Subject: steering servo for small crawlers

Hello,

We are precision moulders with our own assembly line, supplying model-car brands. One of them needs a three-wire micro servo of the 9 g class to steer 1/18 scale crawlers, fitted in the cars and sold as a spare with a horn and screws in the bag. Five models will share it, so we plan 200,000 a year.

At stall it must lift 1 kg at 10 mm from its axis, on any supply from 4.8 to 6 V, and hold 300 g there for a whole battery. Unloaded on 6 V, 60° should take no more than 0.12 s. A pulse of 1 to 2 ms, every 20 ms, steers 45° each way; other uses need 80° each way, with end stops that take a stall. The receiver can spare 2.3 W at 6 V. Free play at the horn should stay under 3°. Drivers jam the wheels against rocks for seconds at a time and push horns on with up to 50 N. Cars are kept in damp garages, but waterproofing isn't needed.

The body drops into a 23 × 12.5 mm opening in the chassis plate, which has a 5 × 2 mm notch at one end for the lead, and is held by two 2 mm screws 28 mm apart. There is 38 mm of length above the plate, not counting the horn's swing, 17 mm of depth below it, and 18 mm of height above it with the horn on. The shaft must take the usual 20-tooth, 4.8 mm horns. Our link is 0.9 mm wire and needs several radii, out to at least 13 mm. The receiver has three 0.64 mm square pins at 2.54 mm. The whole set should weigh no more than 11 g.

It has to cost us under €2 complete. We have no gear-cutting machines, our moulds hold 0.1 mm as routine and 0.02 mm only where it is needed, and we can spend three minutes of hand work on each servo.

Regards

The designer's answer:

## What the steering asks

One kilogram at 10 mm is 98 N·mm. A motor that fits a 12 mm wide body, 8 × 10 × 12 mm, gives 0.95 N·mm at stall on 6 V and runs at 18,000 rpm unloaded. I assume 70% efficiency in the gears and a 4.5% loss in the motor bridge.

- Torque at 4.8 V needs a ratio of at least 98.1 / (0.95 × 0.8 × 0.70 × 0.955) = 193.
- Speed allows at most 18,000 / 83.3 rpm = 216.

The train must fall between these. On 6 V it then stalls at about 123 N·mm, and every piece is sized for that. With the link in a hole 5 mm out, it pulls 123 / 5 = 25 N sideways on the shaft.

## Fitting 194:1 into 22.6 × 12 mm

The opening allows a body of 22.6 × 12 mm. With 0.8 mm walls, 21.0 × 10.4 mm is left inside.

| Choice | Alternative | Why it loses |
|---|---|---|
| Four stages, wheels alternating between two axes 6.0 mm apart | A separate axis for each wheel | Centres add up to 5.6 + 3 × 6.0 = 23.6 mm, longer than the body |
| Four stages | Three stages of 5.8:1 | A 7-tooth pinion of module 0.4 needs a 41-tooth wheel, 16.4 mm across its pitch circle, in a 12 mm body |
| Motor upright beside the position sensor | Motor lying along the case | Can, tail and sensor take 12 + 1.4 + 8.8 = 22.2 mm, over the 21.0 mm inside, and it needs a right-angle gear |
| Gear pin held at both ends | Pin held in the deck only | The last mesh's 27 N, 6.55 mm above the pin's seat, would bend it 27 × 6.55³ / (3 × 200,000 × 0.102) = 0.12 mm, against 0.01 mm |
| Motor and sensor soldered straight to the board | Five inner wires | Ten joints instead of five, within three minutes of hand work |
| Moulded gears | Metal gears | Four cut or sintered gears work against the €2, and there are no gear-cutting machines |

A deck at 15.4 mm from the base divides the case. Gears run above it; motor and potentiometer hang below it.

## Teeth that grow with the load

The stages are 9:47, 9:31, 7:23 and 7:23, which gives 194:1. Modules are 0.2, 0.3, 0.4 and 0.4 mm, and wheel faces 0.9, 1.1, 1.8 and 4.0 mm.

At stall the output wheel sees 123 / 4.6 = 27 N at its pitch circle; the first wheel sees about 0.9 N. I estimate 60 to 70 MPa at the last roots, still to be tested. Acetal yields near 65 MPa, so the last two gears are glass-filled. The first two are acetal, which hardly swells in damp.

Pinions have a positive profile shift and wheels the same negative shift. This thickens the small pinions and leaves the centre distances plain.

## One axis for output, second gear and sensor

A 1.2 mm sensor shaft is pressed into the output gear, turns in a bush in the deck and drives the potentiometer below. The second gear runs freely on it. The potentiometer therefore reads the output itself, and its 220° cover the 190° between stops.

The output's 4.9 mm journal runs in the top cover. Last mesh and link together load it with about 53 N, or 53 / (4.9 × 0.85) = 13 MPa. The deck bush takes up to 18 N. That bends the shaft to about 18 × 5.65 / 0.17 = 600 MPa at the gear, so the shaft is hardened.

A push on the horn passes through the floor of the gear's socket into the shaft, and through the shaft's collar into the deck. At 50 N the collar presses with 50 / 1.3 = 38 MPa.

A lug on the output gear meets two ribs in the tower at 95° each way. The faces overlap by 0.9 × 0.65 mm; at stall they carry 123 / 3.45 = 36 N, or about 61 MPa.

## Where 0.02 mm is spent

Free play comes mostly from the last mesh: 0.08 mm in the journal, 0.03 on the pin and 0.03 of backlash, at 4.6 mm radius, make 1.7°. Earlier stages bring it to about 2°. Only teeth, bores, the output's journal, rib crests and axis spacing are held to 0.02 mm. Motor and potentiometer sit between crush ribs, so their pockets can stay at 0.1 mm. Three ribs on a spigot centre the potentiometer by its cup, three in the deck grip the gear pin, and four of the horn's teeth stand out by 0.03 mm to grip the spline.

## Pieces and how they are made

At 200,000 a year, moulds pay for every plastic piece.

| Piece | Material | Process | What it asks of the shape |
|---|---|---|---|
| Top cover, middle case, bottom cover | PA6-GF30 | Injection moulding | 0.5° draft, walls near 0.8 mm |
| First and second gear | Acetal | Injection moulding | Three gate wells, 0.25 mm deep |
| Third gear | PA6-GF30 | Injection moulding | The same wells, recessed web |
| Output gear | PBT-GF30 | Injection moulding | Cored underside |
| Horn | PA6-GF30 | Injection moulding | Socket and screw seat from opposite sides |
| Motor pinion | Brass C360 | Turned from drawn pinion rod | One tooth profile throughout |
| Sensor shaft | Stainless steel 420 | Cold headed, hardened, ground | Collar upset on wire |
| Control board | FR4 | Etched, placed, reflowed | Holes for tags, legs and lead |

Bought in: motor, potentiometer, 1.2 × 12 mm gear pin, four 1 × 17 mm case screws, lead, plug and contacts, two mounting screws and the horn screw.

## Getting the lead out

Three cores are soldered to the board and leave through a notch 0.9 mm deep. The ribbon is 1.1 mm thick, so the closed case pinches it and keeps a pull off the solder.

## Assembly and service

1. Press the pinion on the motor and the gear pin into the deck.
2. Drop in the sensor shaft, then push the centred potentiometer on from below.
3. Press in the motor. Its pinion passes through the 3.62 mm hole for the motor's bush.
4. Solder the lead to the board, fit the board and solder tags and legs.
5. Stack the first, second, third and output gear, greasing teeth and bearings.
6. Fit top cover, then bottom cover, and drive four screws from below.
7. Fit the plug, test, and pack horn and screws loose.

Four screws open the case, but board, motor and potentiometer come apart only by unsoldering.

## Check against the brief

- **1 kg at 10 mm:** to be tested; calculated at 123 N·mm on 6 V and 98.6 on 4.8 V against 98.1. There is no real margin at 4.8 V, so the assumed efficiency must be tested. If it comes out lower, the ratio must rise, for which the speed leaves room to 216 at most.
- **300 g held:** to be tested. It is 29 N·mm, under the 40 intended as steady load; the motor then draws about 29 / 123 × 0.363 = 0.086 A, which loses 0.12 W in its 16 Ω winding.
- **60° in 0.12 s:** to be tested; 0.108 s before any drag in the gears.
- **45° by pulse:** to be tested with the firmware.
- **80° each way:** met by the gears and stops, 95°; the pulses for it are to be tested with the firmware.
- **Stops at stall:** to be tested; 61 MPa leaves out the motor's impact.
- **2.3 W:** to be measured at stall and in reversals, as 6 × (0.38 × 0.955 + 0.005) = 2.2 W rests on the assumed loss in the bridge. Driven straight back at full speed, the motor would draw about 0.7 A, or 4.2 W, for a moment. The firmware, still to be written, must therefore first brake it by shorting it, which takes nothing from the supply, and only then drive it back from rest, at no more than the 2.2 W of a stall. This makes each reversal a little slower.
- **Free play under 3°:** to be tested with the loosest pieces; about 2° by sum with every piece at size, and 2 + 0.25 = 2.25° with the smallest journals. Errors of 0.02 mm in journal, bores and teeth add up, though: a servo in which the journal, its bore, the third gear's bore and both gears' teeth are all loose by that much misses the 3°, at 2 + 5 × 0.25 = 3.25°. The journal's play must therefore come down from 0.08 to 0.05 mm before release, which brings that sum to about 2.9° and still leaves 0.01 mm at the tightest. The tests must show how near the moulds come to that.
- **Rock jams:** to be tested. There is no clutch or current limit, and endless hard stalls will wear out the last teeth. The firmware must cut the motor back to its holding torque when a jam lasts, which isn't programmed yet; how soon, and how many jams the last teeth and the winding, heated with 2.1 W at stall, then stand, has to be found in these tests.
- **50 N on the horn:** to be tested, chiefly the floor of the gear's socket, where the shaft's chamfered and flatted end presses with about 50 / 0.6 = 83 MPa, and the deck.
- **Damp:** to be tested. The third gear is nylon, but so is the case that sets its centres. Rust on the plain steel gear pin, which only its grease protects, and leakage across the uncoated board are what to look for.
- **Chassis opening and screws:** met, 22.6 × 12 mm body in 23 × 12.5 mm, and 2.2 mm keyholes at 28 mm for the 2 mm screws; the 3.3 × 1.1 mm lead passes the 5 × 2 mm notch.
- **Length, depth, height:** met, 33.0 mm of 38 over the screw heads, 15.4 mm of 17 below the plate, 15.8 mm of 18 above it with horn and screw.
- **Horn spline:** 20 teeth and 4.8 mm as asked; the fit of other makers' horns is to be tested.
- **Link:** met, six 1 mm holes from 5 to 15 mm, past the 13 mm asked; held to 0.02 mm like the other bores, they leave the 0.9 mm wire at least 0.08 mm.
- **Receiver pins:** met, three ways at 2.54 mm.
- **11 g:** to be weighed; estimated at 9.8 g.
- **€2 for 200,000 a year:** not costed. Moulded gears and direct soldering serve it, but prices for all pieces and work, above all the motor, potentiometer and board, must be in and added up before the moulds are ordered.
- **No gear cutting:** met, as four gears are moulded and the pinion's rod is drawn with its teeth.
- **0.02 mm only where needed:** to be tested. Presses of 0.01 mm would be finer than the moulds hold and leave some pieces loose. The ribs at the gear pin therefore bite 0.06 mm across, against an error of 0.02 mm, and the horn's gripping teeth as much, against 0.04 mm in horn and spline together. If bores and axes slip to 0.1 mm, some bearings will bind. The output's journal has 0.08 mm of play against 0.04 mm of error in journal and bore; at 0.1 mm it could bind too, and one 0.1 mm under size would bring the free play to about 3.3°, past the 3° allowed. The potentiometer's spigot can stay at 0.1 mm, as it is 0.2 mm smaller than the cup and leaves the centring to its ribs. Pin seat and horn must be tested for cracks, and the horn for going on with 50 N.
- **Three minutes:** to be timed.

The firmware can be written while the moulds are made.

design.py (build123d, millimetres) builds the pieces and their assembly, and ends with product, the parts list, where each made piece names the folder of its shop programs. Its other words: bodies: what moves as one, the first standing still; joins: how the copies of a body hold; joints: a tree, each at 0 in the pose drawn; stops: copies that meet at the end of a range; couples: gears, screws, belts and cables; cables: drawn only; order: each copy with the way it comes from, and how far; show: about six seconds of the product at work; beside: lies by the product; part_of: the larger machine; yearly: how many are made in a year; spec: the ratings, loads, sizes and flows of such a product; drives: what moves each axis; tools: tool points with their payload. Part 1 of 2:

FILE: design.py
"""Three-wire micro servo of the 9 g class, 1 kg cm, with its horn and screws."""

import math

from build123d import *


# The servo's own axes: Z is the output shaft, from the base; X runs along the case toward the lead.

# Case
CASE_LENGTH = 22.6
CASE_WIDTH = 12
CASE_CORNER = 0.5
CASE_EDGE = 0.3
LOWER_SEAM = 5.3
UPPER_SEAM = 15.4
SHOULDER = 22
TOWER_TOP = 26.2
TOWER_D = 11.8
LOBE_D = 6
LOBE_BLEND = 0.6
DIMPLE_D = 2.4
DIMPLE_DEPTHS = (0.4, 0.2)  # in the shoulder, in the lobe
DIMPLE_X = -13
STEP_SIZE = 2.4
STEP_DEPTH = 0.7
SEAM_BREAK = 0.1
DRAFT = 0.5
PIN_DRAFT = 0.6
WALL = 0.8
DECK = 0.9
POST_CHAMFER = 2.3
LEAD_IN = 0.15
INSIDE_R = 0.3
LEAD_END = CASE_WIDTH / 2
FAR_END = LEAD_END - CASE_LENGTH
CASE_MIDDLE = (LEAD_END + FAR_END) / 2
ROOM_HALF = CASE_WIDTH / 2 - WALL
DECK_UNDER = UPPER_SEAM - DECK

# Fits. Teeth, bores, the output's journal, the crests of crush ribs and the spacing of the axes are precision moulded, within 0.02; all else within 0.1.
# Plastic-safe grease goes on all teeth, the gear pin, the sensor shaft, the output's journal and the tower's bore.
PLAY = 0.03  # on the diameter of a bearing on a steel shaft
SEAT_PLAY = 0.02  # on the diameter of the motor's seat and the gear pin's two seats
JOURNAL_PLAY = 0.08  # on the diameter, moulding in moulding
END_PLAY = 0.2
PRESS = 0.01  # on the diameter, the pinion on the motor
SOCKET_PRESS = 0.01  # on the diameter at most, the sensor shaft in the output gear: the socket may only come out larger, and the key's ribs then grip

# Tabs: the 9 g class's mounting, two 2 mm screws 28 apart
TAB_SPAN = 32.4
TAB_THICK = 2.3
TAB_PITCH = 28
TAB_HOLE = 2.2
TAB_SLOT = 1.2

# Lips and tongues that locate the covers, and what holds motor, potentiometer and board
LIP_THICK = 0.7
LIP_HEIGHT = 0.8
LIP_DRAFT = 5
LIP_PLAY = 0.05
END_LIP_LENGTH = 5
SIDE_LIP_LENGTH = 2
SIDE_LIP_X = (-10.5, 1.7)
RIBS = ((-7, 0.8, 2.8), (-3, 1, 0.6), (2.2, 1, 0.6))  # x, thickness, reach from the wall
CRUSH_RIB = (0.35, 0.05)  # radius, how far it is crushed on each side
MOTOR_GRIP = 6  # length of the motor's crush ribs
MOTOR_RIB_Y = 2.8  # on the can's flats
POT_SPIGOT = (0.6, 0.1)  # high, clear of the cup on each side
POT_RIB = (0.2, 0.05)  # on the spigot: radius, how far it is crushed
RING_RIBS = 3  # on the spigot, and round the gear pin
LEDGE_R = 2.3

# Case screws
CASE_SCREW_D = 1
CASE_SCREW_LENGTH = 17
CASE_SCREW_PITCH = 0.35
CASE_SCREW_HEAD = (1.8, 0.6)  # across, high
CASE_SCREW_INSET = 1.15
CASE_SCREW_CLEAR = 1.15
CASE_SCREW_PILOT = 0.85
CASE_PILOT_DEPTH = 3
SCREW_POINTS = [(x, side * (CASE_WIDTH / 2 - CASE_SCREW_INSET)) for x in (FAR_END + CASE_SCREW_INSET, LEAD_END - CASE_SCREW_INSET) for side in (-1, 1)]

# Gear train, from the motor: module, pinion teeth, wheel teeth, wheel face; 194:1 in all.
# The contact ratios are 1.4, 1.3, 1.2 and 1.2, and stay over 1 with every play and tolerance open.
STAGES = ((0.2, 9, 47, 0.9), (0.3, 9, 31, 1.1), (0.4, 7, 23, 1.8), (0.4, 7, 23, 4))
TIP_RADII = ((1.18, 4.82), (1.8, 4.79), (1.95, 4.83), (1.95, 4.83))  # pinion, wheel
PRESSURE_ANGLE = 20
SHIFTS = (0.45, 0.6, 0.45, 0.45)  # modules, plus on pinions and minus on wheels
TIP_CLEARANCE = 0.25  # modules
BACKLASH = 0.03  # in each mesh
WHEEL_GAP = 0.25
GATE_WELL = (1.3, 0.25)  # across, deep: it sinks a gate's scar under the running face
GATE_R = 2.6  # from the axis
GATES = 3
THRUST_LAND = (1.9, 0.15)  # on the first gear, under the third: across, high
SECOND_END_PLAY = 0.2
THRUST_BOSS = (2.6, 0.2)  # across, high
WEB_RECESS = (2.1, 3.2, 0.7)  # third gear: inner radius, outer radius, depth
CENTRES = [module * (pinion + wheel) / 2 for module, pinion, wheel, _ in STAGES]
PIN_X = -CENTRES[3]
MOTOR_X = PIN_X - CENTRES[0]
WHEEL_Z = [UPPER_SEAM + THRUST_BOSS[1] + sum(stage[3] + WHEEL_GAP for stage in STAGES[:k]) for k in range(4)]
GEARS_TOP = WHEEL_Z[3] + STAGES[3][3]

# Gear pin: pressed to the floor of its seat in the deck. Its length and the depths of both seats are held within 0.05, against 0.2 of end play.
PIN_D = 1.2
PIN_LENGTH = 12
PIN_Z = 13.3
PIN_BOSS_D = 2.6
PIN_RIB = (0.15, 0.03)  # in the deck's seat: radius, how far it is crushed

# Output gear: the 20-tooth, 4.8 mm spline of micro servos
SPLINE_D = 4.8
SPLINE_TEETH = 20
SPLINE_DEPTH = 0.25
SPLINE_LAND = 0.25  # of the pitch, at crest and root
SHAFT_TOP = 28.9
SHAFT_EDGE = 0.25
HORN_PILOT = 1.7
HORN_PILOT_DEPTH = 4.7
HORN_PILOT_POINT = 1.5  # long: it follows the screw's point and backs the socket's floor, which bears a push on the horn
JOURNAL_D = 4.9
THRUST_D = 5.6
TOWER_ROOF = 1
OUTPUT_RECESS = (1.7, 2.8, 2.3)  # inner radius, outer radius, depth
OUTPUT_WELL_R = 3.7  # the underside is sunk this far out, for the gates
TRAVEL = 95  # degrees each way
LUG_R = 3.9
LUG_ANGLE = 40
STOP_ANGLE = 30
CEILING = TOWER_TOP - TOWER_ROOF

# Sensor shaft
SENSOR_D = 1.2
SENSOR_FLAT = 0.35  # from the axis
SENSOR_FOOT = 11
SENSOR_SOCKET = 3.5  # in the output gear
SENSOR_KEYS = (2.8, 2.2)  # length of the lower flat, of the upper
KEY_RAMP = 0.4
KEY_RIB = (0.15, 0.03)  # radius, how far it is crushed
KEY_RIB_PITCH = 0.7
SENSOR_CHAMFER = 0.15
COLLAR_D = 2
BUSH = (3, 0.7)  # under the deck: across, high
SENSOR_TOP = WHEEL_Z[3] + SENSOR_SOCKET

# Motor: flat-sided can
MOTOR_D = 10
MOTOR_FLATS = 8
MOTOR_LENGTH = 12
MOTOR_CAP = 1.6
MOTOR_BUSH = (3.6, 0.8)  # across, high
MOTOR_BUSH_EDGE = 0.1
MOTOR_TAIL = (3, 1.4)  # across, high: it pilots the board before the tags and legs reach it
MOTOR_SHAFT_D = 0.8
MOTOR_SHAFT_OUT = 3
MOTOR_VENT = (1, 3.4, 4)  # across, from the axis, count
MOTOR_TAG = (0.8, 0.2, 1.2)  # wide, thick, long
MOTOR_TAG_Y = 3.2
PINION_LENGTH = 2
PINION_CHAMFER = 0.1

# Potentiometer
POT_SIZE = (9.2, 8.8, 3.6)
POT_CHAMFER = 1.4
POT_CUP = (7.2, 2)  # across, deep
POT_DISC = 1
POT_HUB_D = 3
POT_PLAY = 0.05  # on the hub's diameter
POT_FUNNEL = 0.3  # a side, at the mouth of the rotor's bore
POT_LEG = (0.25, 0.5)  # thick, wide
POT_LEG_POINT = 0.2
POT_LEG_X = -6.8
POT_LEG_PITCH = 1.8
POT_LEG_RISE = 0.5  # above the underside
POT_Z = DECK_UNDER - POT_SIZE[2]

# Board
BOARD_THICK = 0.8
BOARD_GAP = 0.4  # to the walls
BOARD_PLAY = 0.3  # the motor carries it, and the ledges only back it up
BOARD_CHAMFERS = (2.4, 1.9)  # at the motor, at the lead
BOARD_TAIL_HOLE = 3.2
BOARD_TAG_HOLE = 1.1
BOARD_LEG_HOLE = 0.9
BOARD_WIRE_HOLE = 0.7
LEAD_PAD_X = 2.9
LEAD_PAD_PITCH = 1.6
LEG_TAIL = 0.3
BOARD_TOP = DECK_UNDER - MOTOR_LENGTH
BOARD_Z = BOARD_TOP - BOARD_THICK
TAG_POINTS = [(MOTOR_X, side * MOTOR_TAG_Y) for side in (-1, 1)]
LEG_POINTS = [(POT_LEG_X, k * POT_LEG_PITCH) for k in (-1, 0, 1)]
LEAD_POINTS = [(LEAD_PAD_X, k * LEAD_PAD_PITCH) for k in (-1, 0, 1)]

# Lead and plug: JR pattern, three ways at 2.54 for 0.64 square pins
CORE_D = 1.1
NOTCH = (3.5, 0.9)  # wide, deep: it pinches the ribbon, and takes a pull off the solder
PLUG_PITCH = 2.54
PLUG_LENGTH = 13.2
PLUG_THICK = 2.6
PLUG_GRIP = (5.2, 8.1)  # long, wide
PLUG_NOSE_WIDTH = 7.7
PLUG_KEY = 0.6
PLUG_WAY = 1.7
PLUG_FUNNEL = 1.4
PLUG_FRONT = 0.8
PLUG_MOUTH = 0.9
PLUG_WINDOW = (7.8, 10.1)  # from, to
LANCE_ROOT = 5.2
LANCE_SLIT = 0.25
LANCE_BARB = (1.2, 0.4)  # long, deep
CONTACT_BOX = 1.6
CONTACT_SHEET = 0.2
CONTACT_TAIL = 1  # from the plug's back
CONTACT_CRIMP = 1.4

# Horn
HORN_HUB_D = 7
HORN_HUB_HEIGHT = 4
HORN_SOCKET = 2.3
HORN_GRIP = (4, 0.03)  # teeth that stand proud and hold it on the spline, by how much
HORN_WEB = 0.8
HORN_SCREW_CLEAR = 2.2
HORN_HEAD_CLEAR = 4.8
HORN_ARM_THICK = 1.5
HORN_ROOT_WIDTH = 5.3
HORN_TIP_D = 3.5
HORN_HOLE_D = 1
HORN_FIRST_HOLE = 5
HORN_HOLE_PITCH = 2
HORN_HOLES = 6
HORN_EDGE = 0.25
HORN_REACH = HORN_FIRST_HOLE + (HORN_HOLES - 1) * HORN_HOLE_PITCH

# Loose screws: length, flange across, length of the point
TAPPING_D = 2
TAPPING_ROOT = 1.4
TAPPING_PITCH = 0.8
TAPPING_TIP = 0.3
TAPPING_OVERCUT = 0.05
TAPPING_FLANGE = 0.45
TAPPING_DOME = (3.4, 1.5)  # across, high over all
MOUNTING_SCREW = (8, 5, 2.8)
HORN_SCREW = (5, 4.2, 1.8)

HORN_AT = (-45.2, -1, 0)
MOUNTING_SCREWS_AT = ((-40.4, 7.9, -1), (-39.6, 14.2, -4))
HORN_SCREW_AT = (-37.4, 20.3, -11)
PLUG_AT = (13.3, -6.5, 5.8)
PLUG_HEADING = -70
PLUG_ROLL = -8
# The lead's middle core between notch and plug: x, y, z, and how far the ribbon stands on edge
LEAD_LOOP = (
    (8.3, 18.3, 5.8, 92), (9.5, 20.9, 5.3, 102), (9.5, 24, 4.3, 120), (9.4, 26.7, 3.3, 130), (10.6, 28.5, 2.6, 120),
    (12.9, 28.5, 2.2, 95), (15.2, 26.7, 2.1, 66), (16.5, 23.8, 2.3, 43), (16.5, 20.3, 2.8, 27), (15.3, 16.7, 3.7, 16),
    (13.1, 12.8, 4.8, 8), (10.7, 9.6, 5.7, 3),
)
LEAD_FAN = ((9.3, 1, 6, 1.1, -80), (10.7, -3, 5.9, 1.5, -60))  # x, y, z, pitch of the cores, heading


def polar(radius, degrees):
    return (radius * math.cos(math.radians(degrees)), radius * math.sin(math.radians(degrees)))


def level(z):
    return Plane.XY.offset(z)


def under(z):
    return Plane((0, 0, z), x_dir=(1, 0, 0), z_dir=(0, 0, -1))


def case_outline(plane, length=CASE_LENGTH):
    with BuildSketch(plane) as outline:
        with Locations((CASE_MIDDLE, 0)):
            RectangleRounded(length, CASE_WIDTH, CASE_CORNER)
    return outline.sketch


def room_outline(plane, ribs=()):
    """The inside of all three case parts: round at the motor, with a screw post left in each corner."""
    back, front = FAR_END + WALL, LEAD_END - WALL
    corner = math.sqrt(ROOM_HALF**2 - (MOTOR_X - back) ** 2)
    with BuildSketch(plane) as outline:
        with BuildLine():
            side = [(front, ROOM_HALF - POST_CHAMFER), (front - POST_CHAMFER, ROOM_HALF), (MOTOR_X, ROOM_HALF)]
            Polyline(*((x, -y) for x, y in reversed(side)), *side)
            RadiusArc((MOTOR_X, ROOM_HALF), (back, corner), -ROOM_HALF)
            Line((back, corner), (back, -corner))
            RadiusArc((back, -corner), (MOTOR_X, -ROOM_HALF), -ROOM_HALF)
        make_face()
        for x, thick, reach in ribs:
            with Locations((x, ROOM_HALF), (x, -ROOM_HALF)):
                Rectangle(thick, 2 * reach, mode=Mode.SUBTRACT)
    return outline.sketch


def room(plane, depth):
    """A cover's inside, drafted, and rounded in its corners and at its floor."""
    with BuildPart() as hollow:
        with BuildSketch(plane) as outline:
            add(room_outline(Plane.XY))
            fillet([corner for corner in outline.vertices() if abs(corner.X - MOTOR_X) > WALL], 2 * INSIDE_R)
        extrude(amount=depth, taper=DRAFT)
        fillet(hollow.faces().sort_by(Axis.Z)[-1].edges(), INSIDE_R)
    return hollow.part


def sector(z, inner, outer, start, angle):
    with BuildSketch(level(z)) as outline:
        with BuildLine():
            ThreePointArc(*(polar(outer, start + angle * k / 2) for k in range(3)))
            ThreePointArc(*(polar(inner, start + angle * k / 2) for k in range(3)))
            for edge in (start, start + angle):
                Line(polar(inner, edge), polar(outer, edge))
        make_face()
    return outline.sketch


def crush_ribs(places, radius, height):
    """Round ribs that rise from each place, with a cone to lead the part in."""
    with BuildPart() as ribs:
        with BuildSketch(Plane.XZ):
            Polygon((0, 0), (radius, 0), (radius, height - 2 * radius), (radius / 3, height), (0, height), align=None)
        rib = revolve(axis=Axis.Z, mode=Mode.PRIVATE)
        with Locations(*places):
            add(rib)
    return ribs.part


def key_ribs(plane, height):
    """Two crush ribs on the sensor shaft's flat, which take all play out of the feedback."""
    radius, crush = KEY_RIB
    return crush_ribs([plane.location * Pos(SENSOR_FLAT + radius - crush, side * KEY_RIB_PITCH / 2) for side in (-1, 1)], radius, height)


def keyed_bore(z, fit):
    """The sensor shaft's flatted end, larger by fit."""
    with BuildSketch(level(z)) as outline:
        Circle((SENSOR_D + fit) / 2)
        with Locations((SENSOR_FLAT + fit / 2, 0)):
            Rectangle(SENSOR_D, 2 * SENSOR_D, align=(Align.MIN, Align.CENTER), mode=Mode.SUBTRACT)
    return outline.sketch


def spline_outline(z, is_socket=False):
    """Shaft and horn share it; in the horn's socket a few teeth stand proud, for a light press."""
    crest, pitch = SPLINE_D / 2, 360 / SPLINE_TEETH
    land, (gripping, proud) = SPLINE_LAND / 2, HORN_GRIP
    corners = []
    for k in range(SPLINE_TEETH):
        grip = proud if is_socket and k % (SPLINE_TEETH // gripping) == 0 else 0
        root = crest - SPLINE_DEPTH - grip
        corners += [polar(r, (k + part) * pitch) for r, part in ((crest, -land), (crest, land), (root, 0.5 - land), (root, 0.5 + land))]
    with BuildSketch(level(z)) as outline:
        Polygon(*corners, align=None)
    return outline.sketch


def gear_outline(z, stage, is_pinion):
    """Shifted involute teeth, the first of them on +X. Below the working flank, one full curve runs into the root."""
    module, pinion, wheel, _ = STAGES[stage]
    pinion_tip, wheel_tip = TIP_RADII[stage]
    teeth, shift, tip, mate_tip = (pinion, SHIFTS[stage], pinion_tip, wheel_tip) if is_pinion else (wheel, -SHIFTS[stage], wheel_tip, pinion_tip)
    root = CENTRES[stage] - mate_tip - TIP_CLEARANCE * module
    alpha = math.radians(PRESSURE_ANGLE)
    base = module * teeth / 2 * math.cos(alpha)
    mate_base = CENTRES[stage] * math.cos(alpha) - base
    at_base = (math.pi / 2 + 2 * shift * math.tan(alpha) - BACKLASH / module / 2) / teeth + math.tan(alpha) - alpha

    def roll(radius):
        return math.acos(min(base / radius, 1))

    def half_tooth(radius):
        return math.degrees(at_base - math.tan(roll(radius)) + roll(radius))

    foot = math.hypot(base, max(CENTRES[stage] * math.sin(alpha) - math.sqrt(mate_tip**2 - mate_base**2), 0))
    flank = [foot + (tip - foot) * part for part in (0, 0.05, 0.15, 0.4, 0.7, 1)]
    half_pitch, heading = 180 / teeth, half_tooth(foot) - math.degrees(roll(foot))
    run = (polar(foot, half_tooth(foot) - half_pitch)[0] - root) / polar(1, heading - half_pitch)[0]
    with BuildLine() as tooth:
        for side in (-1, 1):
            start = Vector(polar(foot, side * half_tooth(foot)))
            Bezier(polar(root, side * half_pitch), start - Vector(polar(run, side * heading)), start)
            Spline(*(polar(r, side * half_tooth(r)) for r in flank))
        ThreePointArc(*(polar(tip, side * half_tooth(tip)) for side in (-1, 0, 1)))
    with BuildSketch(level(z)) as outline:
        with BuildLine():
            with PolarLocations(0, teeth):
                add(tooth.line)
        make_face()
    return outline.sketch


def rims(part, z, diameter):
    """The round edges of one diameter at one height."""
    return [e for e in part.edges().filter_by(GeomType.CIRCLE) if abs(e.arc_center.Z - z) < 1e-4 and abs(2 * e.radius - diameter) < 1e-4]


def make_top_cover():
    with BuildPart() as cover:
        extrude(case_outline(level(UPPER_SEAM)), amount=SHOULDER - UPPER_SEAM, taper=DRAFT)
        fillet(cover.faces().sort_by(Axis.Z)[-1].edges(), CASE_EDGE)

        # Mounting tabs with their keyholes
        extrude(case_outline(level(UPPER_SEAM), TAB_SPAN), amount=TAB_THICK, taper=DRAFT)
        with BuildSketch(level(UPPER_SEAM)):
            with Locations((CASE_MIDDLE, 0)):
                with PolarLocations(TAB_PITCH / 2, 2):
                    Circle(TAB_HOLE / 2)
                    Rectangle(TAB_SPAN - TAB_PITCH, TAB_SLOT, align=(Align.MIN, Align.CENTER))
        extrude(amount=TAB_THICK, mode=Mode.SUBTRACT)

        # Tower over the output gear, blended into the lobe over the last pinion
        with BuildSketch(level(SHOULDER - 2 * CASE_EDGE)):
            Circle(TOWER_D / 2 + LOBE_BLEND)
            with Locations((PIN_X, 0)):
                Circle(LOBE_D / 2 + LOBE_BLEND)
            offset(amount=-LOBE_BLEND)
        extrude(amount=TOWER_TOP - SHOULDER + 2 * CASE_EDGE, taper=DRAFT)
        fillet(cover.faces().sort_by(Axis.Z)[-1].edges(), CASE_EDGE)

        # Gear room
        roof = SHOULDER - WALL
        with BuildPart(mode=Mode.SUBTRACT) as hollow:
            add(room(level(UPPER_SEAM), roof - UPPER_SEAM))
            with BuildSketch(level(WHEEL_Z[3])):
                Circle(TOWER_D / 2 - WALL)
            extrude(amount=CEILING - WHEEL_Z[3], taper=DRAFT)
            fillet(hollow.faces().sort_by(Axis.Z)[-1].edges(), INSIDE_R)
        with BuildSketch(level(roof)):
            with Locations((PIN_X, 0)):
                Circle(LOBE_D / 2 - WALL)
        extrude(amount=GEARS_TOP + END_PLAY - roof, taper=DRAFT, mode=Mode.SUBTRACT)

        # Dimples; a pad keeps the roof's thickness under the deeper one
        with Locations((DIMPLE_X, 0, roof)):
            Cone(DIMPLE_D / 2, DIMPLE_D / 2 + WALL, DIMPLE_DEPTHS[0], align=(Align.CENTER, Align.CENTER, Align.MAX))
        for place, depth in zip(((DIMPLE_X, 0, SHOULDER), (PIN_X, 0, TOWER_TOP)), DIMPLE_DEPTHS):
            with Locations(place):
                Cone(DIMPLE_D / 4, DIMPLE_D / 2, depth, align=(Align.CENTER, Align.CENTER, Align.MAX), mode=Mode.SUBTRACT)

        # Upper seat of the gear pin
        with Locations((PIN_X, 0, GEARS_TOP + END_PLAY)):
            Cylinder(PIN_D / 2 + WALL, CEILING - GEARS_TOP, align=(Align.CENTER, Align.CENTER, Align.MIN))
            Cylinder((PIN_D + SEAT_PLAY) / 2, PIN_Z + PIN_LENGTH - GEARS_TOP, align=(Align.CENTER, Align.CENTER, Align.MIN), mode=Mode.SUBTRACT)
        chamfer(rims(cover, GEARS_TOP + END_PLAY, PIN_D + SEAT_PLAY), LEAD_IN)

        # End stops
        stop = TRAVEL + LUG_ANGLE / 2
        for start in (stop, -stop - STOP_ANGLE):
            extrude(sector(GEARS_TOP + END_PLAY, THRUST_D / 2 + END_PLAY, TOWER_D / 2 - WALL / 2, start, STOP_ANGLE), amount=CEILING - GEARS_TOP, dir=(0, 0, 1))

        # Output bearing
        with Locations((0, 0, TOWER_TOP)):
            Hole((JOURNAL_D + JOURNAL_PLAY) / 2, TOWER_ROOF)
        chamfer(rims(cover, CEILING, JOURNAL_D + JOURNAL_PLAY), LEAD_IN)

        # Pilot holes of the case screws
        with BuildSketch(level(UPPER_SEAM)):
            with Locations(*SCREW_POINTS):
                Circle(CASE_SCREW_PILOT / 2)
        extrude(amount=CASE_PILOT_DEPTH, mode=Mode.SUBTRACT)
        chamfer(rims(cover, UPPER_SEAM, CASE_SCREW_PILOT), LEAD_IN)
    return cover.part


def make_middle_case():
    with BuildPart() as case:
        extrude(case_outline(level(LOWER_SEAM)), amount=UPPER_SEAM - LOWER_SEAM, taper=DRAFT)
        chamfer([edge for rim in case.faces().filter_by(Plane.XY) for edge in rim.edges()], SEAM_BREAK)
        extrude(room_outline(level(LOWER_SEAM), RIBS), amount=DECK_UNDER - LOWER_SEAM, taper=DRAFT, mode=Mode.SUBTRACT)

        # Lips that locate the top cover
        inset = LIP_PLAY + LIP_THICK / 2
        with BuildSketch(level(UPPER_SEAM)):
            with Locations((FAR_END + WALL + inset, 0), (LEAD_END - WALL - inset, 0)):
                Rectangle(LIP_THICK, END_LIP_LENGTH)
            with Locations(*((x, side * (ROOM_HALF - inset)) for x in SIDE_LIP_X for side in (-1, 1))):
                Rectangle(SIDE_LIP_LENGTH, LIP_THICK)
        extrude(amount=LIP_HEIGHT, taper=LIP_DRAFT)

        # The outer ribs run on as tongues that locate the bottom cover
        with BuildSketch(under(LOWER_SEAM)):
            for x, thick, reach in (RIBS[0], RIBS[-1]):
                with Locations(*((x, side * (ROOM_HALF - (reach + LIP_PLAY) / 2)) for side in (-1, 1))):
                    Rectangle(thick, reach - LIP_PLAY)
        extrude(amount=LIP_HEIGHT, taper=LIP_DRAFT)

        # Bosses of the gear pin and the sensor shaft
        with BuildSketch(level(UPPER_SEAM)):
            with Locations((PIN_X, 0)):
                Circle(THRUST_BOSS[0] / 2)
        extrude(amount=THRUST_BOSS[1])
        with BuildSketch(under(DECK_UNDER)):
            with Locations((PIN_X, 0)):
                Circle(PIN_BOSS_D / 2)
        extrude(amount=DECK_UNDER - PIN_Z + WALL, taper=DRAFT)
        with BuildSketch(under(DECK_UNDER)):
            Circle(BUSH[0] / 2)
        extrude(amount=BUSH[1], taper=DRAFT)

        # Spigot in the potentiometer's cup, to carry the ribs that centre it
        high, clear = POT_SPIGOT
        with BuildSketch(under(DECK_UNDER)):
            Circle(POT_CUP[0] / 2 - clear)
            Circle(POT_CUP[0] / 2 - WALL, mode=Mode.SUBTRACT)
        extrude(amount=high, taper=LIP_DRAFT)

        # Seats of the three axes, and the screw holes
        with Locations((PIN_X, 0, WHEEL_Z[0])):
            Hole((PIN_D + SEAT_PLAY) / 2, WHEEL_Z[0] - PIN_Z)
        with Locations((0, 0, UPPER_SEAM)):
            Hole((SENSOR_D + PLAY) / 2)
        with Locations((MOTOR_X, 0, UPPER_SEAM)):
            Hole((MOTOR_BUSH[0] + SEAT_PLAY) / 2)
        half = (UPPER_SEAM - LOWER_SEAM) / 2
        mouth = CASE_SCREW_CLEAR / 2 + half * math.tan(math.radians(PIN_DRAFT))
        with Locations(*((x, y, LOWER_SEAM + half) for x, y in SCREW_POINTS)):
            Cone(CASE_SCREW_CLEAR / 2, mouth, half, align=(Align.CENTER, Align.CENTER, Align.MIN), mode=Mode.SUBTRACT)
            Cone(mouth, CASE_SCREW_CLEAR / 2, half, align=(Align.CENTER, Align.CENTER, Align.MAX), mode=Mode.SUBTRACT)
        chamfer(rims(case, WHEEL_Z[0], PIN_D + SEAT_PLAY) + rims(case, UPPER_SEAM, SENSOR_D + PLAY) + rims(case, DECK_UNDER, MOTOR_BUSH[0] + SEAT_PLAY), LEAD_IN)

        # Four crush ribs grip the potentiometer and keep it from turning
        radius, crush = CRUSH_RIB
        beside_pot = [under(DECK_UNDER).location * Pos(x, side * (POT_SIZE[1] / 2 + radius - crush)) for x, _, _ in RIBS[1:] for side in (-1, 1)]
        add(crush_ribs(beside_pot, radius, POT_SIZE[2] + 2 * radius))

        # Six more grip the motor's can, on its flats and its rounds; the walls stay clear of it
        on_flats = [(end * (MOTOR_FLATS / 2 + radius - crush), side * MOTOR_RIB_Y) for end in (-1, 1) for side in (-1, 1)]
        on_rounds = [(0, side * (MOTOR_D / 2 + radius - crush)) for side in (-1, 1)]
        add(crush_ribs([under(DECK_UNDER).location * Pos(MOTOR_X + x, y) for x, y in on_flats + on_rounds], radius, MOTOR_GRIP))

        # Three centre the potentiometer by its cup, and three grip the gear pin in its seat
        radius, crush = POT_RIB
        in_cup = [under(DECK_UNDER).location * Pos(*polar(POT_CUP[0] / 2 - radius + crush, k * 360 / RING_RIBS)) for k in range(RING_RIBS)]
        add(crush_ribs(in_cup, radius, high))
        radius, crush = PIN_RIB
        round_pin = [Pos(PIN_X, 0, PIN_Z) * Pos(*polar(PIN_D / 2 + radius - crush, k * 360 / RING_RIBS)) for k in range(RING_RIBS)]
        add(crush_ribs(round_pin, radius, WHEEL_Z[0] - PIN_Z - 2 * radius))
    return case.part


def make_bottom_cover():
    """Its origin is on the output axis in its rim, with Z toward the base."""
    with BuildPart() as cover:
        extrude(case_outline(Plane.XY), amount=LOWER_SEAM, taper=DRAFT)
        fillet(cover.faces().sort_by(Axis.Z)[-1].edges(), CASE_EDGE)

        # Corner steps for the screw heads
        with BuildSketch(level(LOWER_SEAM - STEP_DEPTH)):
            with Locations(*((x, side * CASE_WIDTH / 2) for x in (FAR_END, LEAD_END) for side in (-1, 1))):
                RectangleRounded(2 * STEP_SIZE, 2 * STEP_SIZE, STEP_SIZE / 2)
        extrude(amount=STEP_DEPTH, mode=Mode.SUBTRACT)

        # Room, with a ledge for the board in each corner
        add(room(Plane.XY, LOWER_SEAM - WALL), mode=Mode.SUBTRACT)
        with BuildSketch(level(LOWER_SEAM - BOARD_Z + BOARD_PLAY)):
            with Locations(*SCREW_POINTS):
                Circle(LEDGE_R)
            with Locations((CASE_MIDDLE, 0)):
                Rectangle(CASE_LENGTH - WALL, CASE_WIDTH - WALL, mode=Mode.INTERSECT)
        extrude(amount=BOARD_Z - BOARD_PLAY - WALL)

        # Notch for the lead, and the screw holes
        with BuildSketch(Plane.YZ.offset(LEAD_END)):
            RectangleRounded(NOTCH[0], 2 * NOTCH[1], CASE_EDGE)
        extrude(amount=-2 * WALL, mode=Mode.SUBTRACT)
        with Locations(*SCREW_POINTS):
            Hole(CASE_SCREW_CLEAR / 2)
    return cover.part


def make_motor_pinion():
    with BuildPart() as pinion:
        Cylinder(TIP_RADII[0][0], PINION_LENGTH, align=(Align.CENTER, Align.CENTER, Align.MIN))
        chamfer(pinion.faces().sort_by(Axis.Z)[-1].edges(), PINION_CHAMFER)
        with Locations((0, 0, PINION_LENGTH)):
            CounterSinkHole((MOTOR_SHAFT_D - PRESS) / 2, MOTOR_SHAFT_D / 2 + PINION_CHAMFER, counter_sink_angle=90)
        extrude(gear_outline(0, 0, True), amount=PINION_LENGTH, dir=(0, 0, 1), mode=Mode.INTERSECT)
    return pinion.part


def compound_gear(stage, shaft, recess=None, land=None):
    """The wheel of one stage under the pinion of the next."""
    face = STAGES[stage][3]
    top = (WHEEL_Z[2] - THRUST_LAND[1], WHEEL_Z[3] - SECOND_END_PLAY, GEARS_TOP)[stage] - WHEEL_Z[stage]
    with BuildPart() as gear:
        extrude(gear_outline(0, stage, False), amount=face, dir=(0, 0, 1))
        extrude(gear_outline(face, stage + 1, True), amount=top - face, dir=(0, 0, 1))
        if land:
            with BuildSketch(level(top)):
                Circle(land[0] / 2)
            extrude(amount=land[1])
        if recess:
            inner, outer, depth = recess
            with BuildSketch(Plane.XZ) as web:
                with Locations(((inner + outer) / 2, face - depth / 2)):
                    Trapezoid(outer - inner, depth, 90 - LIP_DRAFT, rotation=180)
                fillet(web.vertices().group_by(Axis.Y)[0], INSIDE_R)
            revolve(axis=Axis.Z, mode=Mode.SUBTRACT)
        across, deep = GATE_WELL
        with PolarLocations(GATE_R, GATES):
            Cone(across / 2, across / 2 - deep / 2, deep, align=(Align.CENTER, Align.CENTER, Align.MIN), mode=Mode.SUBTRACT)
        Hole((shaft + PLAY) / 2)
        chamfer(rims(gear, 0, shaft + PLAY), LEAD_IN)
    return gear.part


def make_first_gear():
    return compound_gear(0, PIN_D, land=THRUST_LAND)


def make_second_gear():
    return compound_gear(1, SENSOR_D)


def make_third_gear():
    return compound_gear(2, PIN_D, WEB_RECESS)


def make_output_gear():
    face, base = STAGES[3][3], WHEEL_Z[3]
    thrust, journal, top = CEILING - END_PLAY - base, TOWER_TOP + END_PLAY - base, SHAFT_TOP - base
    inner, outer, depth = OUTPUT_RECESS
    with BuildPart() as gear:
        extrude(gear_outline(0, 3, False), amount=face, dir=(0, 0, 1))

        # Thrust shoulder, stop lug, journal and spline
        with BuildSketch(level(face)):
            Circle(THRUST_D / 2)
        extrude(amount=thrust - face)
        extrude(sector(face, JOURNAL_D / 2, LUG_R, -LUG_ANGLE / 2, LUG_ANGLE), amount=thrust - face, dir=(0, 0, 1))
        with BuildSketch(level(thrust)):
            Circle(JOURNAL_D / 2)
        extrude(amount=journal - thrust)
        extrude(spline_outline(journal), amount=top - journal)
        with BuildSketch(Plane.XZ):
            Polygon((SPLINE_D / 2 - SHAFT_EDGE, top), (SPLINE_D / 2 + SHAFT_EDGE, top - 2 * SHAFT_EDGE), (SPLINE_D / 2 + SHAFT_EDGE, top), align=None)
        revolve(axis=Axis.Z, mode=Mode.SUBTRACT)

        # Cored underside with the well of its gates, and pilot hole of the horn screw
        with BuildSketch(Plane.XZ) as recess:
            with Locations(((inner + outer) / 2, depth / 2)):
                Trapezoid(outer - inner, depth, 90 - 2 * DRAFT)
            fillet(recess.vertices().group_by(Axis.Y)[-1], INSIDE_R)
        revolve(axis=Axis.Z, mode=Mode.SUBTRACT)
        with BuildSketch():
            Circle(OUTPUT_WELL_R)
            Circle((inner + outer) / 2, mode=Mode.SUBTRACT)
        extrude(amount=GATE_WELL[1], mode=Mode.SUBTRACT)
        with Locations((0, 0, top)):
            CounterSinkHole(HORN_PILOT / 2, TAPPING_D / 2, HORN_PILOT_DEPTH - HORN_PILOT_POINT, 90)
        with Locations((0, 0, top - HORN_PILOT_DEPTH)):
            Cone(TAPPING_TIP / 2, HORN_PILOT / 2, HORN_PILOT_POINT, align=(Align.CENTER, Align.CENTER, Align.MIN), mode=Mode.SUBTRACT)

        # Socket of the sensor shaft: round at its mouth, where the side load bears, and keyed further in
        with Locations(under(0)):
            CounterSinkHole((SENSOR_D - SOCKET_PRESS) / 2, SENSOR_D / 2 + LEAD_IN, SENSOR_SOCKET, 90)
        key = SENSOR_SOCKET - SENSOR_KEYS[1] + END_PLAY
        with BuildSketch(Plane.XZ):
            Polygon((SENSOR_D / 2, key), (SENSOR_D / 2, SENSOR_SOCKET), (SENSOR_FLAT, SENSOR_SOCKET), (SENSOR_FLAT, key + KEY_RAMP), align=None)
        extrude(amount=SENSOR_D / 2, both=True)
        add(key_ribs(under(SENSOR_SOCKET), SENSOR_SOCKET - key - KEY_RAMP))
    return gear.part


def make_sensor_shaft():
    """Its origin is the collar's underside, on the deck."""
    foot, top, collar = SENSOR_FOOT - UPPER_SEAM, SENSOR_TOP - UPPER_SEAM, WHEEL_Z[1] - UPPER_SEAM
    with BuildPart() as shaft:
        with BuildSketch(level(foot)):
            Circle(SENSOR_D / 2)
        extrude(amount=top - foot)
        chamfer(shaft.edges().filter_by(GeomType.CIRCLE), SENSOR_CHAMFER)
        with BuildSketch():
            Circle(COLLAR_D / 2)
        extrude(amount=collar)
        with BuildSketch(Plane.YZ.offset(SENSOR_FLAT)):
            for end, length in zip((foot, top), SENSOR_KEYS):
                with Locations((0, end)):
                    Rectangle(SENSOR_D, 2 * length)
        extrude(amount=SENSOR_D, mode=Mode.SUBTRACT)
    return shaft.part


def make_horn():
    """Its origin is on the arm's outer face, with the socket up."""
    with BuildPart() as horn:
        with BuildSketch():
            Polygon((0, -HORN_ROOT_WIDTH / 2), (HORN_REACH, -HORN_TIP_D / 2), (HORN_REACH, HORN_TIP_D / 2), (0, HORN_ROOT_WIDTH / 2), align=None)
            with Locations((HORN_REACH, 0)):
                Circle(HORN_TIP_D / 2)
        extrude(amount=HORN_ARM_THICK, taper=DRAFT)
        fillet(horn.faces().sort_by(Axis.Z)[-1].edges(), HORN_EDGE)
        with BuildSketch():
            Circle(HORN_HUB_D / 2)
        extrude(amount=HORN_HUB_HEIGHT, taper=DRAFT)
        fillet(horn.faces().sort_by(Axis.Z)[-1].edges(), HORN_EDGE)

        # Socket for the 20-tooth spline, with its lead-in, and the seat of the screw
        floor = HORN_HUB_HEIGHT - HORN_SOCKET
        extrude(spline_outline(floor, is_socket=True), amount=HORN_SOCKET, mode=Mode.SUBTRACT)
        with Locations((0, 0, HORN_HUB_HEIGHT)):
            CounterSinkHole(HORN_SCREW_CLEAR / 2, SPLINE_D / 2 + LEAD_IN, counter_sink_angle=120)
        with BuildSketch():
            Circle(HORN_HEAD_CLEAR / 2)
        extrude(amount=floor - HORN_WEB, taper=LIP_DRAFT, mode=Mode.SUBTRACT)

        # Link holes
        with Locations(((HORN_FIRST_HOLE + HORN_REACH) / 2, 0, HORN_ARM_THICK)):
            with GridLocations(HORN_HOLE_PITCH, 0, HORN_HOLES, 1):
                Hole(HORN_HOLE_D / 2)
    return horn.part


def board_corners():
    back, front, half = FAR_END + WALL + BOARD_GAP, LEAD_END - WALL - BOARD_GAP, ROOM_HALF - BOARD_GAP
    at_motor, at_lead = BOARD_CHAMFERS
    side = [(front, half - at_lead), (front - at_lead, half), (back + at_motor, half), (back, half - at_motor)]
    return side + [(x, -y) for x, y in reversed(side)]


def make_board():
    with BuildPart() as board:
        with BuildSketch():
            Polygon(*board_corners(), align=None)
            for points, hole in (([(MOTOR_X, 0)], BOARD_TAIL_HOLE), (TAG_POINTS, BOARD_TAG_HOLE), (LEG_POINTS, BOARD_LEG_HOLE), (LEAD_POINTS, BOARD_WIRE_HOLE)):
                with Locations(*points):
                    Circle(hole / 2, mode=Mode.SUBTRACT)
        extrude(amount=BOARD_THICK)
    return board.part


def motor_outline(z):
    with BuildSketch(level(z)) as outline:
        Circle(MOTOR_D / 2)
        Rectangle(MOTOR_FLATS, 2 * MOTOR_D, mode=Mode.INTERSECT)
    return outline.sketch


def make_motor_can():
    """The motor's parts, but for its tags, have their origin in its front face."""
    with BuildPart() as can:
        extrude(motor_outline(0), amount=MOTOR_CAP - MOTOR_LENGTH)
        fillet(can.faces().sort_by(Axis.Z)[-1].edges(), CASE_CORNER)
        with BuildSketch():
            Circle(MOTOR_BUSH[0] / 2)
        extrude(amount=MOTOR_BUSH[1])
        chamfer(can.faces().sort_by(Axis.Z)[-1].edges(), MOTOR_BUSH_EDGE)
        Hole((MOTOR_SHAFT_D + PLAY) / 2)
        with PolarLocations(MOTOR_VENT[1], MOTOR_VENT[2], start_angle=45):
            Hole(MOTOR_VENT[0] / 2, MOTOR_BUSH[1])
    return can.part


def make_motor_cap():
    with BuildPart() as cap:
        extrude(motor_outline(-MOTOR_LENGTH), amount=MOTOR_CAP)
        with BuildSketch(level(-MOTOR_LENGTH)):
            Circle(MOTOR_TAIL[0] / 2)
        extrude(amount=-MOTOR_TAIL[1])
        chamfer(cap.faces().sort_by(Axis.Z)[0].edges(), LEAD_IN)
        with Locations((0, 0, MOTOR_CAP - MOTOR_LENGTH)):
            Hole((MOTOR_SHAFT_D + PLAY) / 2, MOTOR_CAP)
    return cap.part


def make_motor_tag():
    with BuildPart() as tag:
        Box(*MOTOR_TAG, align=(Align.CENTER, Align.CENTER, Align.MAX))
        chamfer(tag.edges().filter_by(Axis.Y).group_by(Axis.Z)[0], 2 * LEAD_IN)
    return tag.part


def make_motor_shaft():
    with BuildPart() as shaft:
        with BuildSketch(level(-MOTOR_LENGTH)):
            Circle(MOTOR_SHAFT_D / 2)
        extrude(amount=MOTOR_LENGTH + MOTOR_SHAFT_OUT)
        chamfer(shaft.edges().filter_by(GeomType.CIRCLE), LEAD_IN)
    return shaft.part


def make_pot_body():
    """The potentiometer's parts have their origin in its underside."""
    length, width, height = POT_SIZE
    with BuildPart() as body:
        Box(length, width, height, align=(Align.CENTER, Align.CENTER, Align.MIN))
        chamfer(body.edges().filter_by(Axis.Z).group_by(Axis.X)[-1], POT_CHAMFER)
        with Locations((0, 0, height)):
            CounterBoreHole((POT_HUB_D + POT_PLAY) / 2, POT_CUP[0] / 2, POT_CUP[1])
    return body.part


def make_pot_rotor():
    floor = POT_SIZE[2] - POT_CUP[1]
    with BuildPart() as rotor:
        with BuildSketch():
            Circle(POT_HUB_D / 2)
        extrude(amount=floor)
        with BuildSketch(level(floor)):
            Circle(POT_CUP[0] / 2 - END_PLAY)
        extrude(amount=POT_DISC)

        # Keyed bore, open at both ends, with a funnel toward the shaft
        top = floor + POT_DISC
        extrude(keyed_bore(0, PLAY), amount=top, mode=Mode.SUBTRACT)
        extrude(keyed_bore(top, 2 * POT_FUNNEL), amount=-2 * POT_FUNNEL, taper=30, mode=Mode.SUBTRACT)
        add(key_ribs(Plane.XY, top - 2 * POT_FUNNEL))
    return rotor.part


def make_pot_leg():
    thick, wide = POT_LEG
    with BuildPart() as leg:
        with BuildSketch(Plane.XZ):
            with BuildLine():
                FilletPolyline((-POT_SIZE[0] / 2, POT_LEG_RISE), (POT_LEG_X, POT_LEG_RISE), (POT_LEG_X, BOARD_Z - LEG_TAIL - POT_Z), radius=2 * thick)
            trace(line_width=thick)
        extrude(amount=wide / 2, both=True)
        chamfer(leg.faces().sort_by(Axis.Z)[0].edges().filter_by(Axis.X), POT_LEG_POINT)
    return leg.part


def make_gear_pin():
    with BuildPart() as pin:
        Cylinder(PIN_D / 2, PIN_LENGTH, align=(Align.CENTER, Align.CENTER, Align.MIN))
        chamfer(pin.edges().filter_by(GeomType.CIRCLE), PIN_D / 10)
    return pin.part


def cross_recess(top, span):
    with BuildPart() as recess:
        with BuildSketch(level(top)):
            with PolarLocations(0, 2, angular_range=180):
                Rectangle(2 * span, span / 4)
        extrude(amount=-span / 2)
        with Locations((0, 0, top)):
            Cone(span / 5, span / 2, span / 2, align=(Align.CENTER, Align.CENTER, Align.MAX), mode=Mode.INTERSECT)
    return recess.part


def make_case_screw():
    across, high = CASE_SCREW_HEAD
    with BuildPart() as screw:
        Cylinder(across / 2, high, align=(Align.CENTER, Align.CENTER, Align.MIN))
        fillet(screw.faces().sort_by(Axis.Z)[-1].edges(), high / 2)
        Cylinder(CASE_SCREW_D / 2, CASE_SCREW_LENGTH, align=(Align.CENTER, Align.CENTER, Align.MAX))
        chamfer(screw.faces().sort_by(Axis.Z)[0].edges(), LEAD_IN)
        add(cross_recess(high, CASE_SCREW_D), mode=Mode.SUBTRACT)
    return screw.part


def thread_turn(low, high):
    """One turn of the groove between a tapping screw's crests; its root grows from the radius low to high."""
    depth = (TAPPING_D - TAPPING_ROOT) / 2 + TAPPING_OVERCUT
    with BuildPart() as groove:
        with BuildLine() as path:
            Helix(TAPPING_PITCH, TAPPING_PITCH, low, cone_angle=math.degrees(math.atan((high - low) / TAPPING_PITCH)))
        with BuildSketch(Plane.XZ):
            Polygon((low, -0.2 * TAPPING_PITCH), (low + depth, -0.46 * TAPPING_PITCH), (low + depth, 0.46 * TAPPING_PITCH), (low, 0.2 * TAPPING_PITCH), align=None)
        sweep(path=path.line, is_frenet=True)
    return groove.part


def tapping_screw(length, flange, point):
    dome, high = TAPPING_DOME

    def root_at(z):
        return TAPPING_TIP / 2 + (TAPPING_ROOT - TAPPING_TIP) / 2 * min((length + z) / point, 1)

    with BuildPart() as screw:
        with BuildSketch(Plane.XZ):
            with BuildLine():
                Polyline((0, high), (0, -length), (TAPPING_TIP / 2, -length), (TAPPING_D / 2, point - length), (TAPPING_D / 2, 0), (flange / 2 - TAPPING_FLANGE / 2, 0))
                RadiusArc((flange / 2 - TAPPING_FLANGE / 2, 0), (flange / 2 - TAPPING_FLANGE / 2, TAPPING_FLANGE), -TAPPING_FLANGE / 2)
                Line((flange / 2 - TAPPING_FLANGE / 2, TAPPING_FLANGE), (dome / 2, TAPPING_FLANGE))
                TangentArc((0, high), (dome / 2, TAPPING_FLANGE), tangent=(1, 0))
            make_face()
        revolve(axis=Axis.Z)
        add(cross_recess(high, TAPPING_D), mode=Mode.SUBTRACT)
        for k in range(int(length / TAPPING_PITCH) - 1):
            z = -(k + 1.5) * TAPPING_PITCH
            add(thread_turn(root_at(z), root_at(z + TAPPING_PITCH)).moved(Location((0, 0, z), (0, 0, 170))), mode=Mode.SUBTRACT)
    return screw.part


def make_mounting_screw():
    return tapping_screw(*MOUNTING_SCREW)


def make_horn_screw():
    return tapping_screw(*HORN_SCREW)


def make_plug_housing():
    """Its origin is the middle of its back; the mouths face +X and the windows +Z."""
    ways = [k * PLUG_PITCH for k in (-1, 0, 1)]
    top, roof = PLUG_THICK / 2, PLUG_WAY / 2
    latch, window_end = PLUG_WINDOW
    with BuildPart() as plug:
        with BuildSketch(Plane.YZ) as nose:
            Rectangle(PLUG_NOSE_WIDTH, PLUG_THICK)
            chamfer(nose.vertices().group_by(Axis.Y)[0], PLUG_KEY)
        extrude(amount=PLUG_LENGTH)
        chamfer(plug.faces().sort_by(Axis.X)[-1].edges(), LEAD_IN)
        Box(*PLUG_GRIP, PLUG_THICK, align=(Align.MIN, Align.CENTER, Align.CENTER))

        # Three ways, each with a funnel for its pin
        with BuildSketch(Plane.YZ):
            with GridLocations(PLUG_PITCH, 0, 3, 1):
                Rectangle(PLUG_WAY, PLUG_WAY)
        extrude(amount=PLUG_LENGTH - PLUG_FRONT, mode=Mode.SUBTRACT)
        with BuildSketch(Plane.YZ.offset(PLUG_LENGTH)):
            with GridLocations(PLUG_PITCH, 0, 3, 1):
                Rectangle(PLUG_FUNNEL, PLUG_FUNNEL)
        extrude(amount=-PLUG_FRONT, taper=math.degrees(math.atan((PLUG_FUNNEL - PLUG_MOUTH) / 2 / PLUG_FRONT)), mode=Mode.SUBTRACT)

        # Lances with their barbs, freed by windows and slits
        with BuildSketch(Plane.XZ):
            Polygon((latch - LANCE_BARB[0], roof), (latch, roof - LANCE_BARB[1]), (latch, roof), align=None)
        barb = extrude(amount=roof - LANCE_SLIT, both=True, mode=Mode.PRIVATE)
        with Locations(*((0, y, 0) for y in ways)):
            add(barb)
        with BuildSketch(level(roof)):
            with Locations(*((latch, y) for y in ways)):
                Rectangle(window_end - latch, PLUG_WAY, align=(Align.MIN, Align.CENTER))
            with Locations(*((LANCE_ROOT, y + side * (roof - LANCE_SLIT / 2)) for y in ways for side in (-1, 1))):
                Rectangle(latch - LANCE_ROOT, LANCE_SLIT, align=(Align.MIN, Align.CENTER))
            with Locations(*((LANCE_ROOT, side * PLUG_PITCH / 2) for side in (-1, 1))):
                Rectangle(LANCE_SLIT, PLUG_PITCH - PLUG_WAY, align=(Align.MIN, Align.CENTER))
        extrude(amount=top - roof, mode=Mode.SUBTRACT)
    return plug.part


def make_plug_contact():
    latch, window_end = PLUG_WINDOW
    half, bore = CONTACT_BOX / 2, CONTACT_BOX - 2 * CONTACT_SHEET
    with BuildPart() as contact:
        # Folded box for the pin, with its seam
        with BuildSketch(Plane.YZ.offset(latch)):
            RectangleRounded(CONTACT_BOX, CONTACT_BOX, CONTACT_SHEET)
            Rectangle(bore, bore, mode=Mode.SUBTRACT)
        extrude(amount=PLUG_LENGTH - PLUG_FRONT - latch)
        with Locations(((latch + window_end) / 2, 0, half)):
            Box(CONTACT_SHEET, bore, 2 * CONTACT_SHEET, mode=Mode.SUBTRACT)
            Box(window_end - latch, CONTACT_SHEET / 2, 2 * CONTACT_SHEET, mode=Mode.SUBTRACT)

        # Spine, with the crimps on insulation and conductor
        with Locations((CONTACT_TAIL, 0, -half)):
            Box(latch - CONTACT_TAIL, bore / 2, CONTACT_SHEET, align=(Align.MIN, Align.CENTER, Align.MIN))
        for start, inside in ((CONTACT_TAIL, CORE_D), (CONTACT_TAIL + 2 * CONTACT_CRIMP, CORE_D / 2)):
            with BuildSketch(Plane.YZ.offset(start)):
                with Locations((0, inside / 2 + 1.25 * CONTACT_SHEET - half)):
                    Circle(inside / 2 + CONTACT_SHEET)
                    Circle(inside / 2, mode=Mode.SUBTRACT)
            extrude(amount=CONTACT_CRIMP)
    return contact.part


SERVO = Location((0, SHOULDER, CASE_WIDTH / 2), (90, 0, 0))
SHAFT_WAY = [0, -1, 0]
PLUG = Pos(*PLUG_AT) * Rot(0, 0, PLUG_HEADING) * Rot(PLUG_ROLL, 0, 0)


def seat(x, y, z, turn=0):
    return SERVO * Location((x, y, z), (0, 0, turn))


def spot(x, y, z, frame=SERVO):
    return list((frame * Pos(x, y, z)).position)


def meshed(stage, wheel_turn, toward):
    """The turn that lays a stage's pinion in the teeth of its wheel, from which it lies in the direction toward."""
    _, pinion, wheel, _ = STAGES[stage]
    return (toward + 180 - (0.5 - (toward - wheel_turn) * wheel / 360) * 360 / pinion) % (360 / pinion)


THIRD_TURN = meshed(3, 0, 180)
SECOND_TURN = meshed(2, THIRD_TURN, 0)
FIRST_TURN = meshed(1, SECOND_TURN, 180)
PINION_TURN = meshed(0, FIRST_TURN, 180)


def lying(at, length, flange, point):
    x, y, heading = at
    rim = TAPPING_FLANGE / 2
    tilt = math.atan((flange - TAPPING_D) / 2 / (length - point + rim))
    height = (flange / 2 - rim) * math.cos(tilt) - rim * math.sin(tilt) + rim
    return Pos(x, y, height) * Rot(0, 0, heading) * Rot(0, math.degrees(tilt) - 90, 0)


def core_way(k):
    """One core (-1 brown, 0 red, 1 yellow) from its pad through notch, loop and keyhole to its contact."""
    notch = LOWER_SEAM - NOTCH[1] / 2
    keyhole = CASE_MIDDLE + TAB_PITCH / 2 - TAB_HOLE / 2 + 1.5 * CORE_D
    middle = [Vector(spot(LEAD_END, 0, notch)), *(Vector(row[:3]) for row in LEAD_LOOP), Vector(spot(keyhole, 0, UPPER_SEAM))]
    loop = []
    for before, here, after, row in zip(middle, middle[1:], middle[2:], LEAD_LOOP):
        along = (after - before).normalized()
        flat = Vector(0, 0, 1).cross(along).normalized()
        sideways, up = polar(k * CORE_D, row[3])
        loop.append((here + flat * sideways + along.cross(flat) * up, along))
    fan = [(Vector(x, y, z) + Vector(*polar(k * pitch, turn + 90)), Vector(*polar(1, turn))) for x, y, z, pitch, turn in LEAD_FAN]
    into_plug = Vector(*polar(1, PLUG_HEADING))
    way = [
        (Vector(spot(LEAD_PAD_X, k * LEAD_PAD_PITCH, BOARD_TOP + CORE_D / 3)), Vector(1, -2, 0)),
        (Vector(spot(LEAD_END - CASE_EDGE, k * CORE_D, notch)), Vector(1, 0, 0)),
        *loop,
        *((Vector(spot(keyhole + k * CORE_D, 0, z)), Vector(SHAFT_WAY)) for z in (UPPER_SEAM, UPPER_SEAM + TAB_THICK)),
        *fan,
        *((Vector(spot(x, k * PLUG_PITCH, 0, PLUG)), into_plug) for x in (0, CONTACT_TAIL + CONTACT_CRIMP)),
    ]
    return [["case", list(point), list(along.normalized())] for point, along in way]

if __name__ == "__main__":
    case_screw, mounting_screw, tag, leg, contact = make_case_screw(), make_mounting_screw(), make_motor_tag(), make_pot_leg(), make_plug_contact()
    assembly = Compound(children=[
        seat(0, 0, 0) * make_middle_case(),  # Middle case-1
        seat(0, 0, 0) * make_top_cover(),  # Top cover-1
        seat(0, 0, LOWER_SEAM) * Rot(180, 0, 0) * make_bottom_cover(),  # Bottom cover-1
        *[seat(x, y, STEP_DEPTH) * Rot(180, 0, 0) * case_screw for x, y in SCREW_POINTS],  # Case screw
        seat(PIN_X, 0, PIN_Z) * make_gear_pin(),  # Gear pin-1
        seat(MOTOR_X, 0, DECK_UNDER) * make_motor_can(),  # Motor can-1
        seat(MOTOR_X, 0, DECK_UNDER) * make_motor_cap(),  # Motor cap-1
        *[seat(x, y, BOARD_TOP) * tag for x, y in TAG_POINTS],  # Motor tag
        seat(MOTOR_X, 0, DECK_UNDER) * make_motor_shaft(),  # Motor shaft-1
        seat(MOTOR_X, 0, DECK_UNDER + MOTOR_SHAFT_OUT, PINION_TURN) * Rot(180, 0, 0) * make_motor_pinion(),  # Motor pinion-1
        seat(PIN_X, 0, WHEEL_Z[0], FIRST_TURN) * make_first_gear(),  # First gear-1
        seat(0, 0, WHEEL_Z[1], SECOND_TURN) * make_second_gear(),  # Second gear-1
        seat(PIN_X, 0, WHEEL_Z[2], THIRD_TURN) * make_third_gear(),  # Third gear-1
        seat(0, 0, WHEEL_Z[3]) * make_output_gear(),  # Output gear-1
        seat(0, 0, UPPER_SEAM) * make_sensor_shaft(),  # Sensor shaft-1
        seat(0, 0, POT_Z) * make_pot_body(),  # Potentiometer body-1
        seat(0, 0, POT_Z) * make_pot_rotor(),  # Potentiometer rotor-1
        *[seat(0, y, POT_Z) * leg for _, y in LEG_POINTS],  # Potentiometer leg
        seat(0, 0, BOARD_Z) * make_board(),  # Control board-1
        PLUG * make_plug_housing(),  # Plug housing-1
        *[PLUG * Pos(0, k * PLUG_PITCH, 0) * contact for k in (-1, 0, 1)],  # Plug contact
        Location((*HORN_AT[:2], 0), (0, 0, HORN_AT[2])) * make_horn(),  # Horn-1
        *[lying(at, *MOUNTING_SCREW) * mounting_screw for at in MOUNTING_SCREWS_AT],  # Mounting screw
        lying(HORN_SCREW_AT, *HORN_SCREW) * make_horn_screw(),  # Horn screw-1
    ])


def copies(name, count):
    return [f"{name}-{k + 1}" for k in range(count)]


def hinge(name, x, z, **more):
    return {"name": name, "type": "hinge", "on": "case", "moves": name, "at": spot(x, 0, z), "axis": SHAFT_WAY, **more}


def geared(stage, follows, drive, pinion, wheel):
    return {"follows": follows, "drive": drive, "ratio": -STAGES[stage][2] / STAGES[stage][1], "between": [pinion, wheel]}


MOTOR = "brushed DC motor 8 x 10 x 12, 6 V 0.38 A at stall, 18000 rpm, 0.95 mN m"
POT = "carbon potentiometer 5 kOhm for servos, hollow rotor, 220 degrees"
PLUG_NAME = "servo plug, JR pattern, 3 ways at 2.54, 6 V 3 A"
FROM_ABOVE, FROM_BELOW = SHAFT_WAY, [0, 1, 0]
BLACK = "#161616 plastic"

product = {
    "name": "Micro servo, 1 kg cm, three-wire",
    "yearly": 200000,
    "pieces": {
        "Top cover": {"folder": "top_cover", "material": "PA6-GF30", "finish": BLACK},
        "Middle case": {"folder": "middle_case", "material": "PA6-GF30", "finish": BLACK},
        "Bottom cover": {"folder": "bottom_cover", "material": "PA6-GF30", "finish": BLACK},
        "Motor pinion": {"folder": "motor_pinion", "material": "brass C360", "finish": "brass"},
        "First gear": {"folder": "first_gear", "material": "acetal (POM)", "finish": "white plastic"},
        "Second gear": {"folder": "second_gear", "material": "acetal (POM)", "finish": "white plastic"},
        "Third gear": {"folder": "third_gear", "material": "PA6-GF30", "finish": "white plastic"},
        "Output gear": {"folder": "output_gear", "material": "PBT-GF30", "finish": "#9c8238 plastic"},
        "Sensor shaft": {"folder": "sensor_shaft", "material": "stainless steel 420", "finish": "stainless steel"},
        "Horn": {"folder": "horn", "material": "PA6-GF30", "finish": BLACK},
        "Control board": {"folder": "control_board", "material": "FR4", "finish": "green"},
        "Gear pin": {"bought": f"precision dowel pin {PIN_D} x {PIN_LENGTH}, hardened and ground, length within 0.05", "material": "steel", "finish": "steel", "grams": 0.11},
        "Motor can": {"bought": MOTOR, "material": "steel", "finish": "zinc steel", "grams": 2.9},
        "Motor cap": {"bought": MOTOR, "material": "PA6", "finish": "black plastic", "grams": 0.2},
        "Motor tag": {"bought": MOTOR, "material": "brass", "finish": "brass", "grams": 0.002},
        "Motor shaft": {"bought": MOTOR, "material": "steel", "finish": "steel", "grams": 0.06},
        "Potentiometer body": {"bought": POT, "material": "PA6", "finish": "#7fc96a plastic", "grams": 0.4},
        "Potentiometer rotor": {"bought": POT, "material": "acetal (POM)", "finish": "black plastic", "grams": 0.1},
        "Potentiometer leg": {"bought": POT, "material": "brass", "finish": "tin", "grams": 0.015},
        "Plug housing": {"bought": PLUG_NAME, "material": "PA6", "finish": BLACK, "grams": 0.2},
        "Plug contact": {"bought": PLUG_NAME, "material": "phosphor bronze", "finish": "gold", "grams": 0.06},
        "Case screw": {"bought": f"thread-forming screw for plastics {CASE_SCREW_D} x {CASE_SCREW_LENGTH}, cross recess", "material": "steel", "finish": "nickel", "grams": 0.11,
                       "threads": [{"male": True, "d": CASE_SCREW_D, "pitch": -CASE_SCREW_PITCH, "from": [0, 0, 0], "to": [0, 0, -CASE_SCREW_LENGTH]}]},
        "Mounting screw": {"bought": f"flanged tapping screw PWA {TAPPING_D} x {MOUNTING_SCREW[0]}", "material": "steel", "finish": "nickel", "grams": 0.22},
        "Horn screw": {"bought": f"flanged tapping screw PWA {TAPPING_D} x {HORN_SCREW[0]}", "material": "steel", "finish": "nickel", "grams": 0.15},
    },
    "bodies": {
        "case": ["Middle case-1"],
        "output": ["Output gear-1", "Sensor shaft-1", "Potentiometer rotor-1"],
        "third gear": ["Third gear-1"],
        "second gear": ["Second gear-1"],
        "first gear": ["First gear-1"],
        "rotor": ["Motor shaft-1", "Motor pinion-1"],
    },
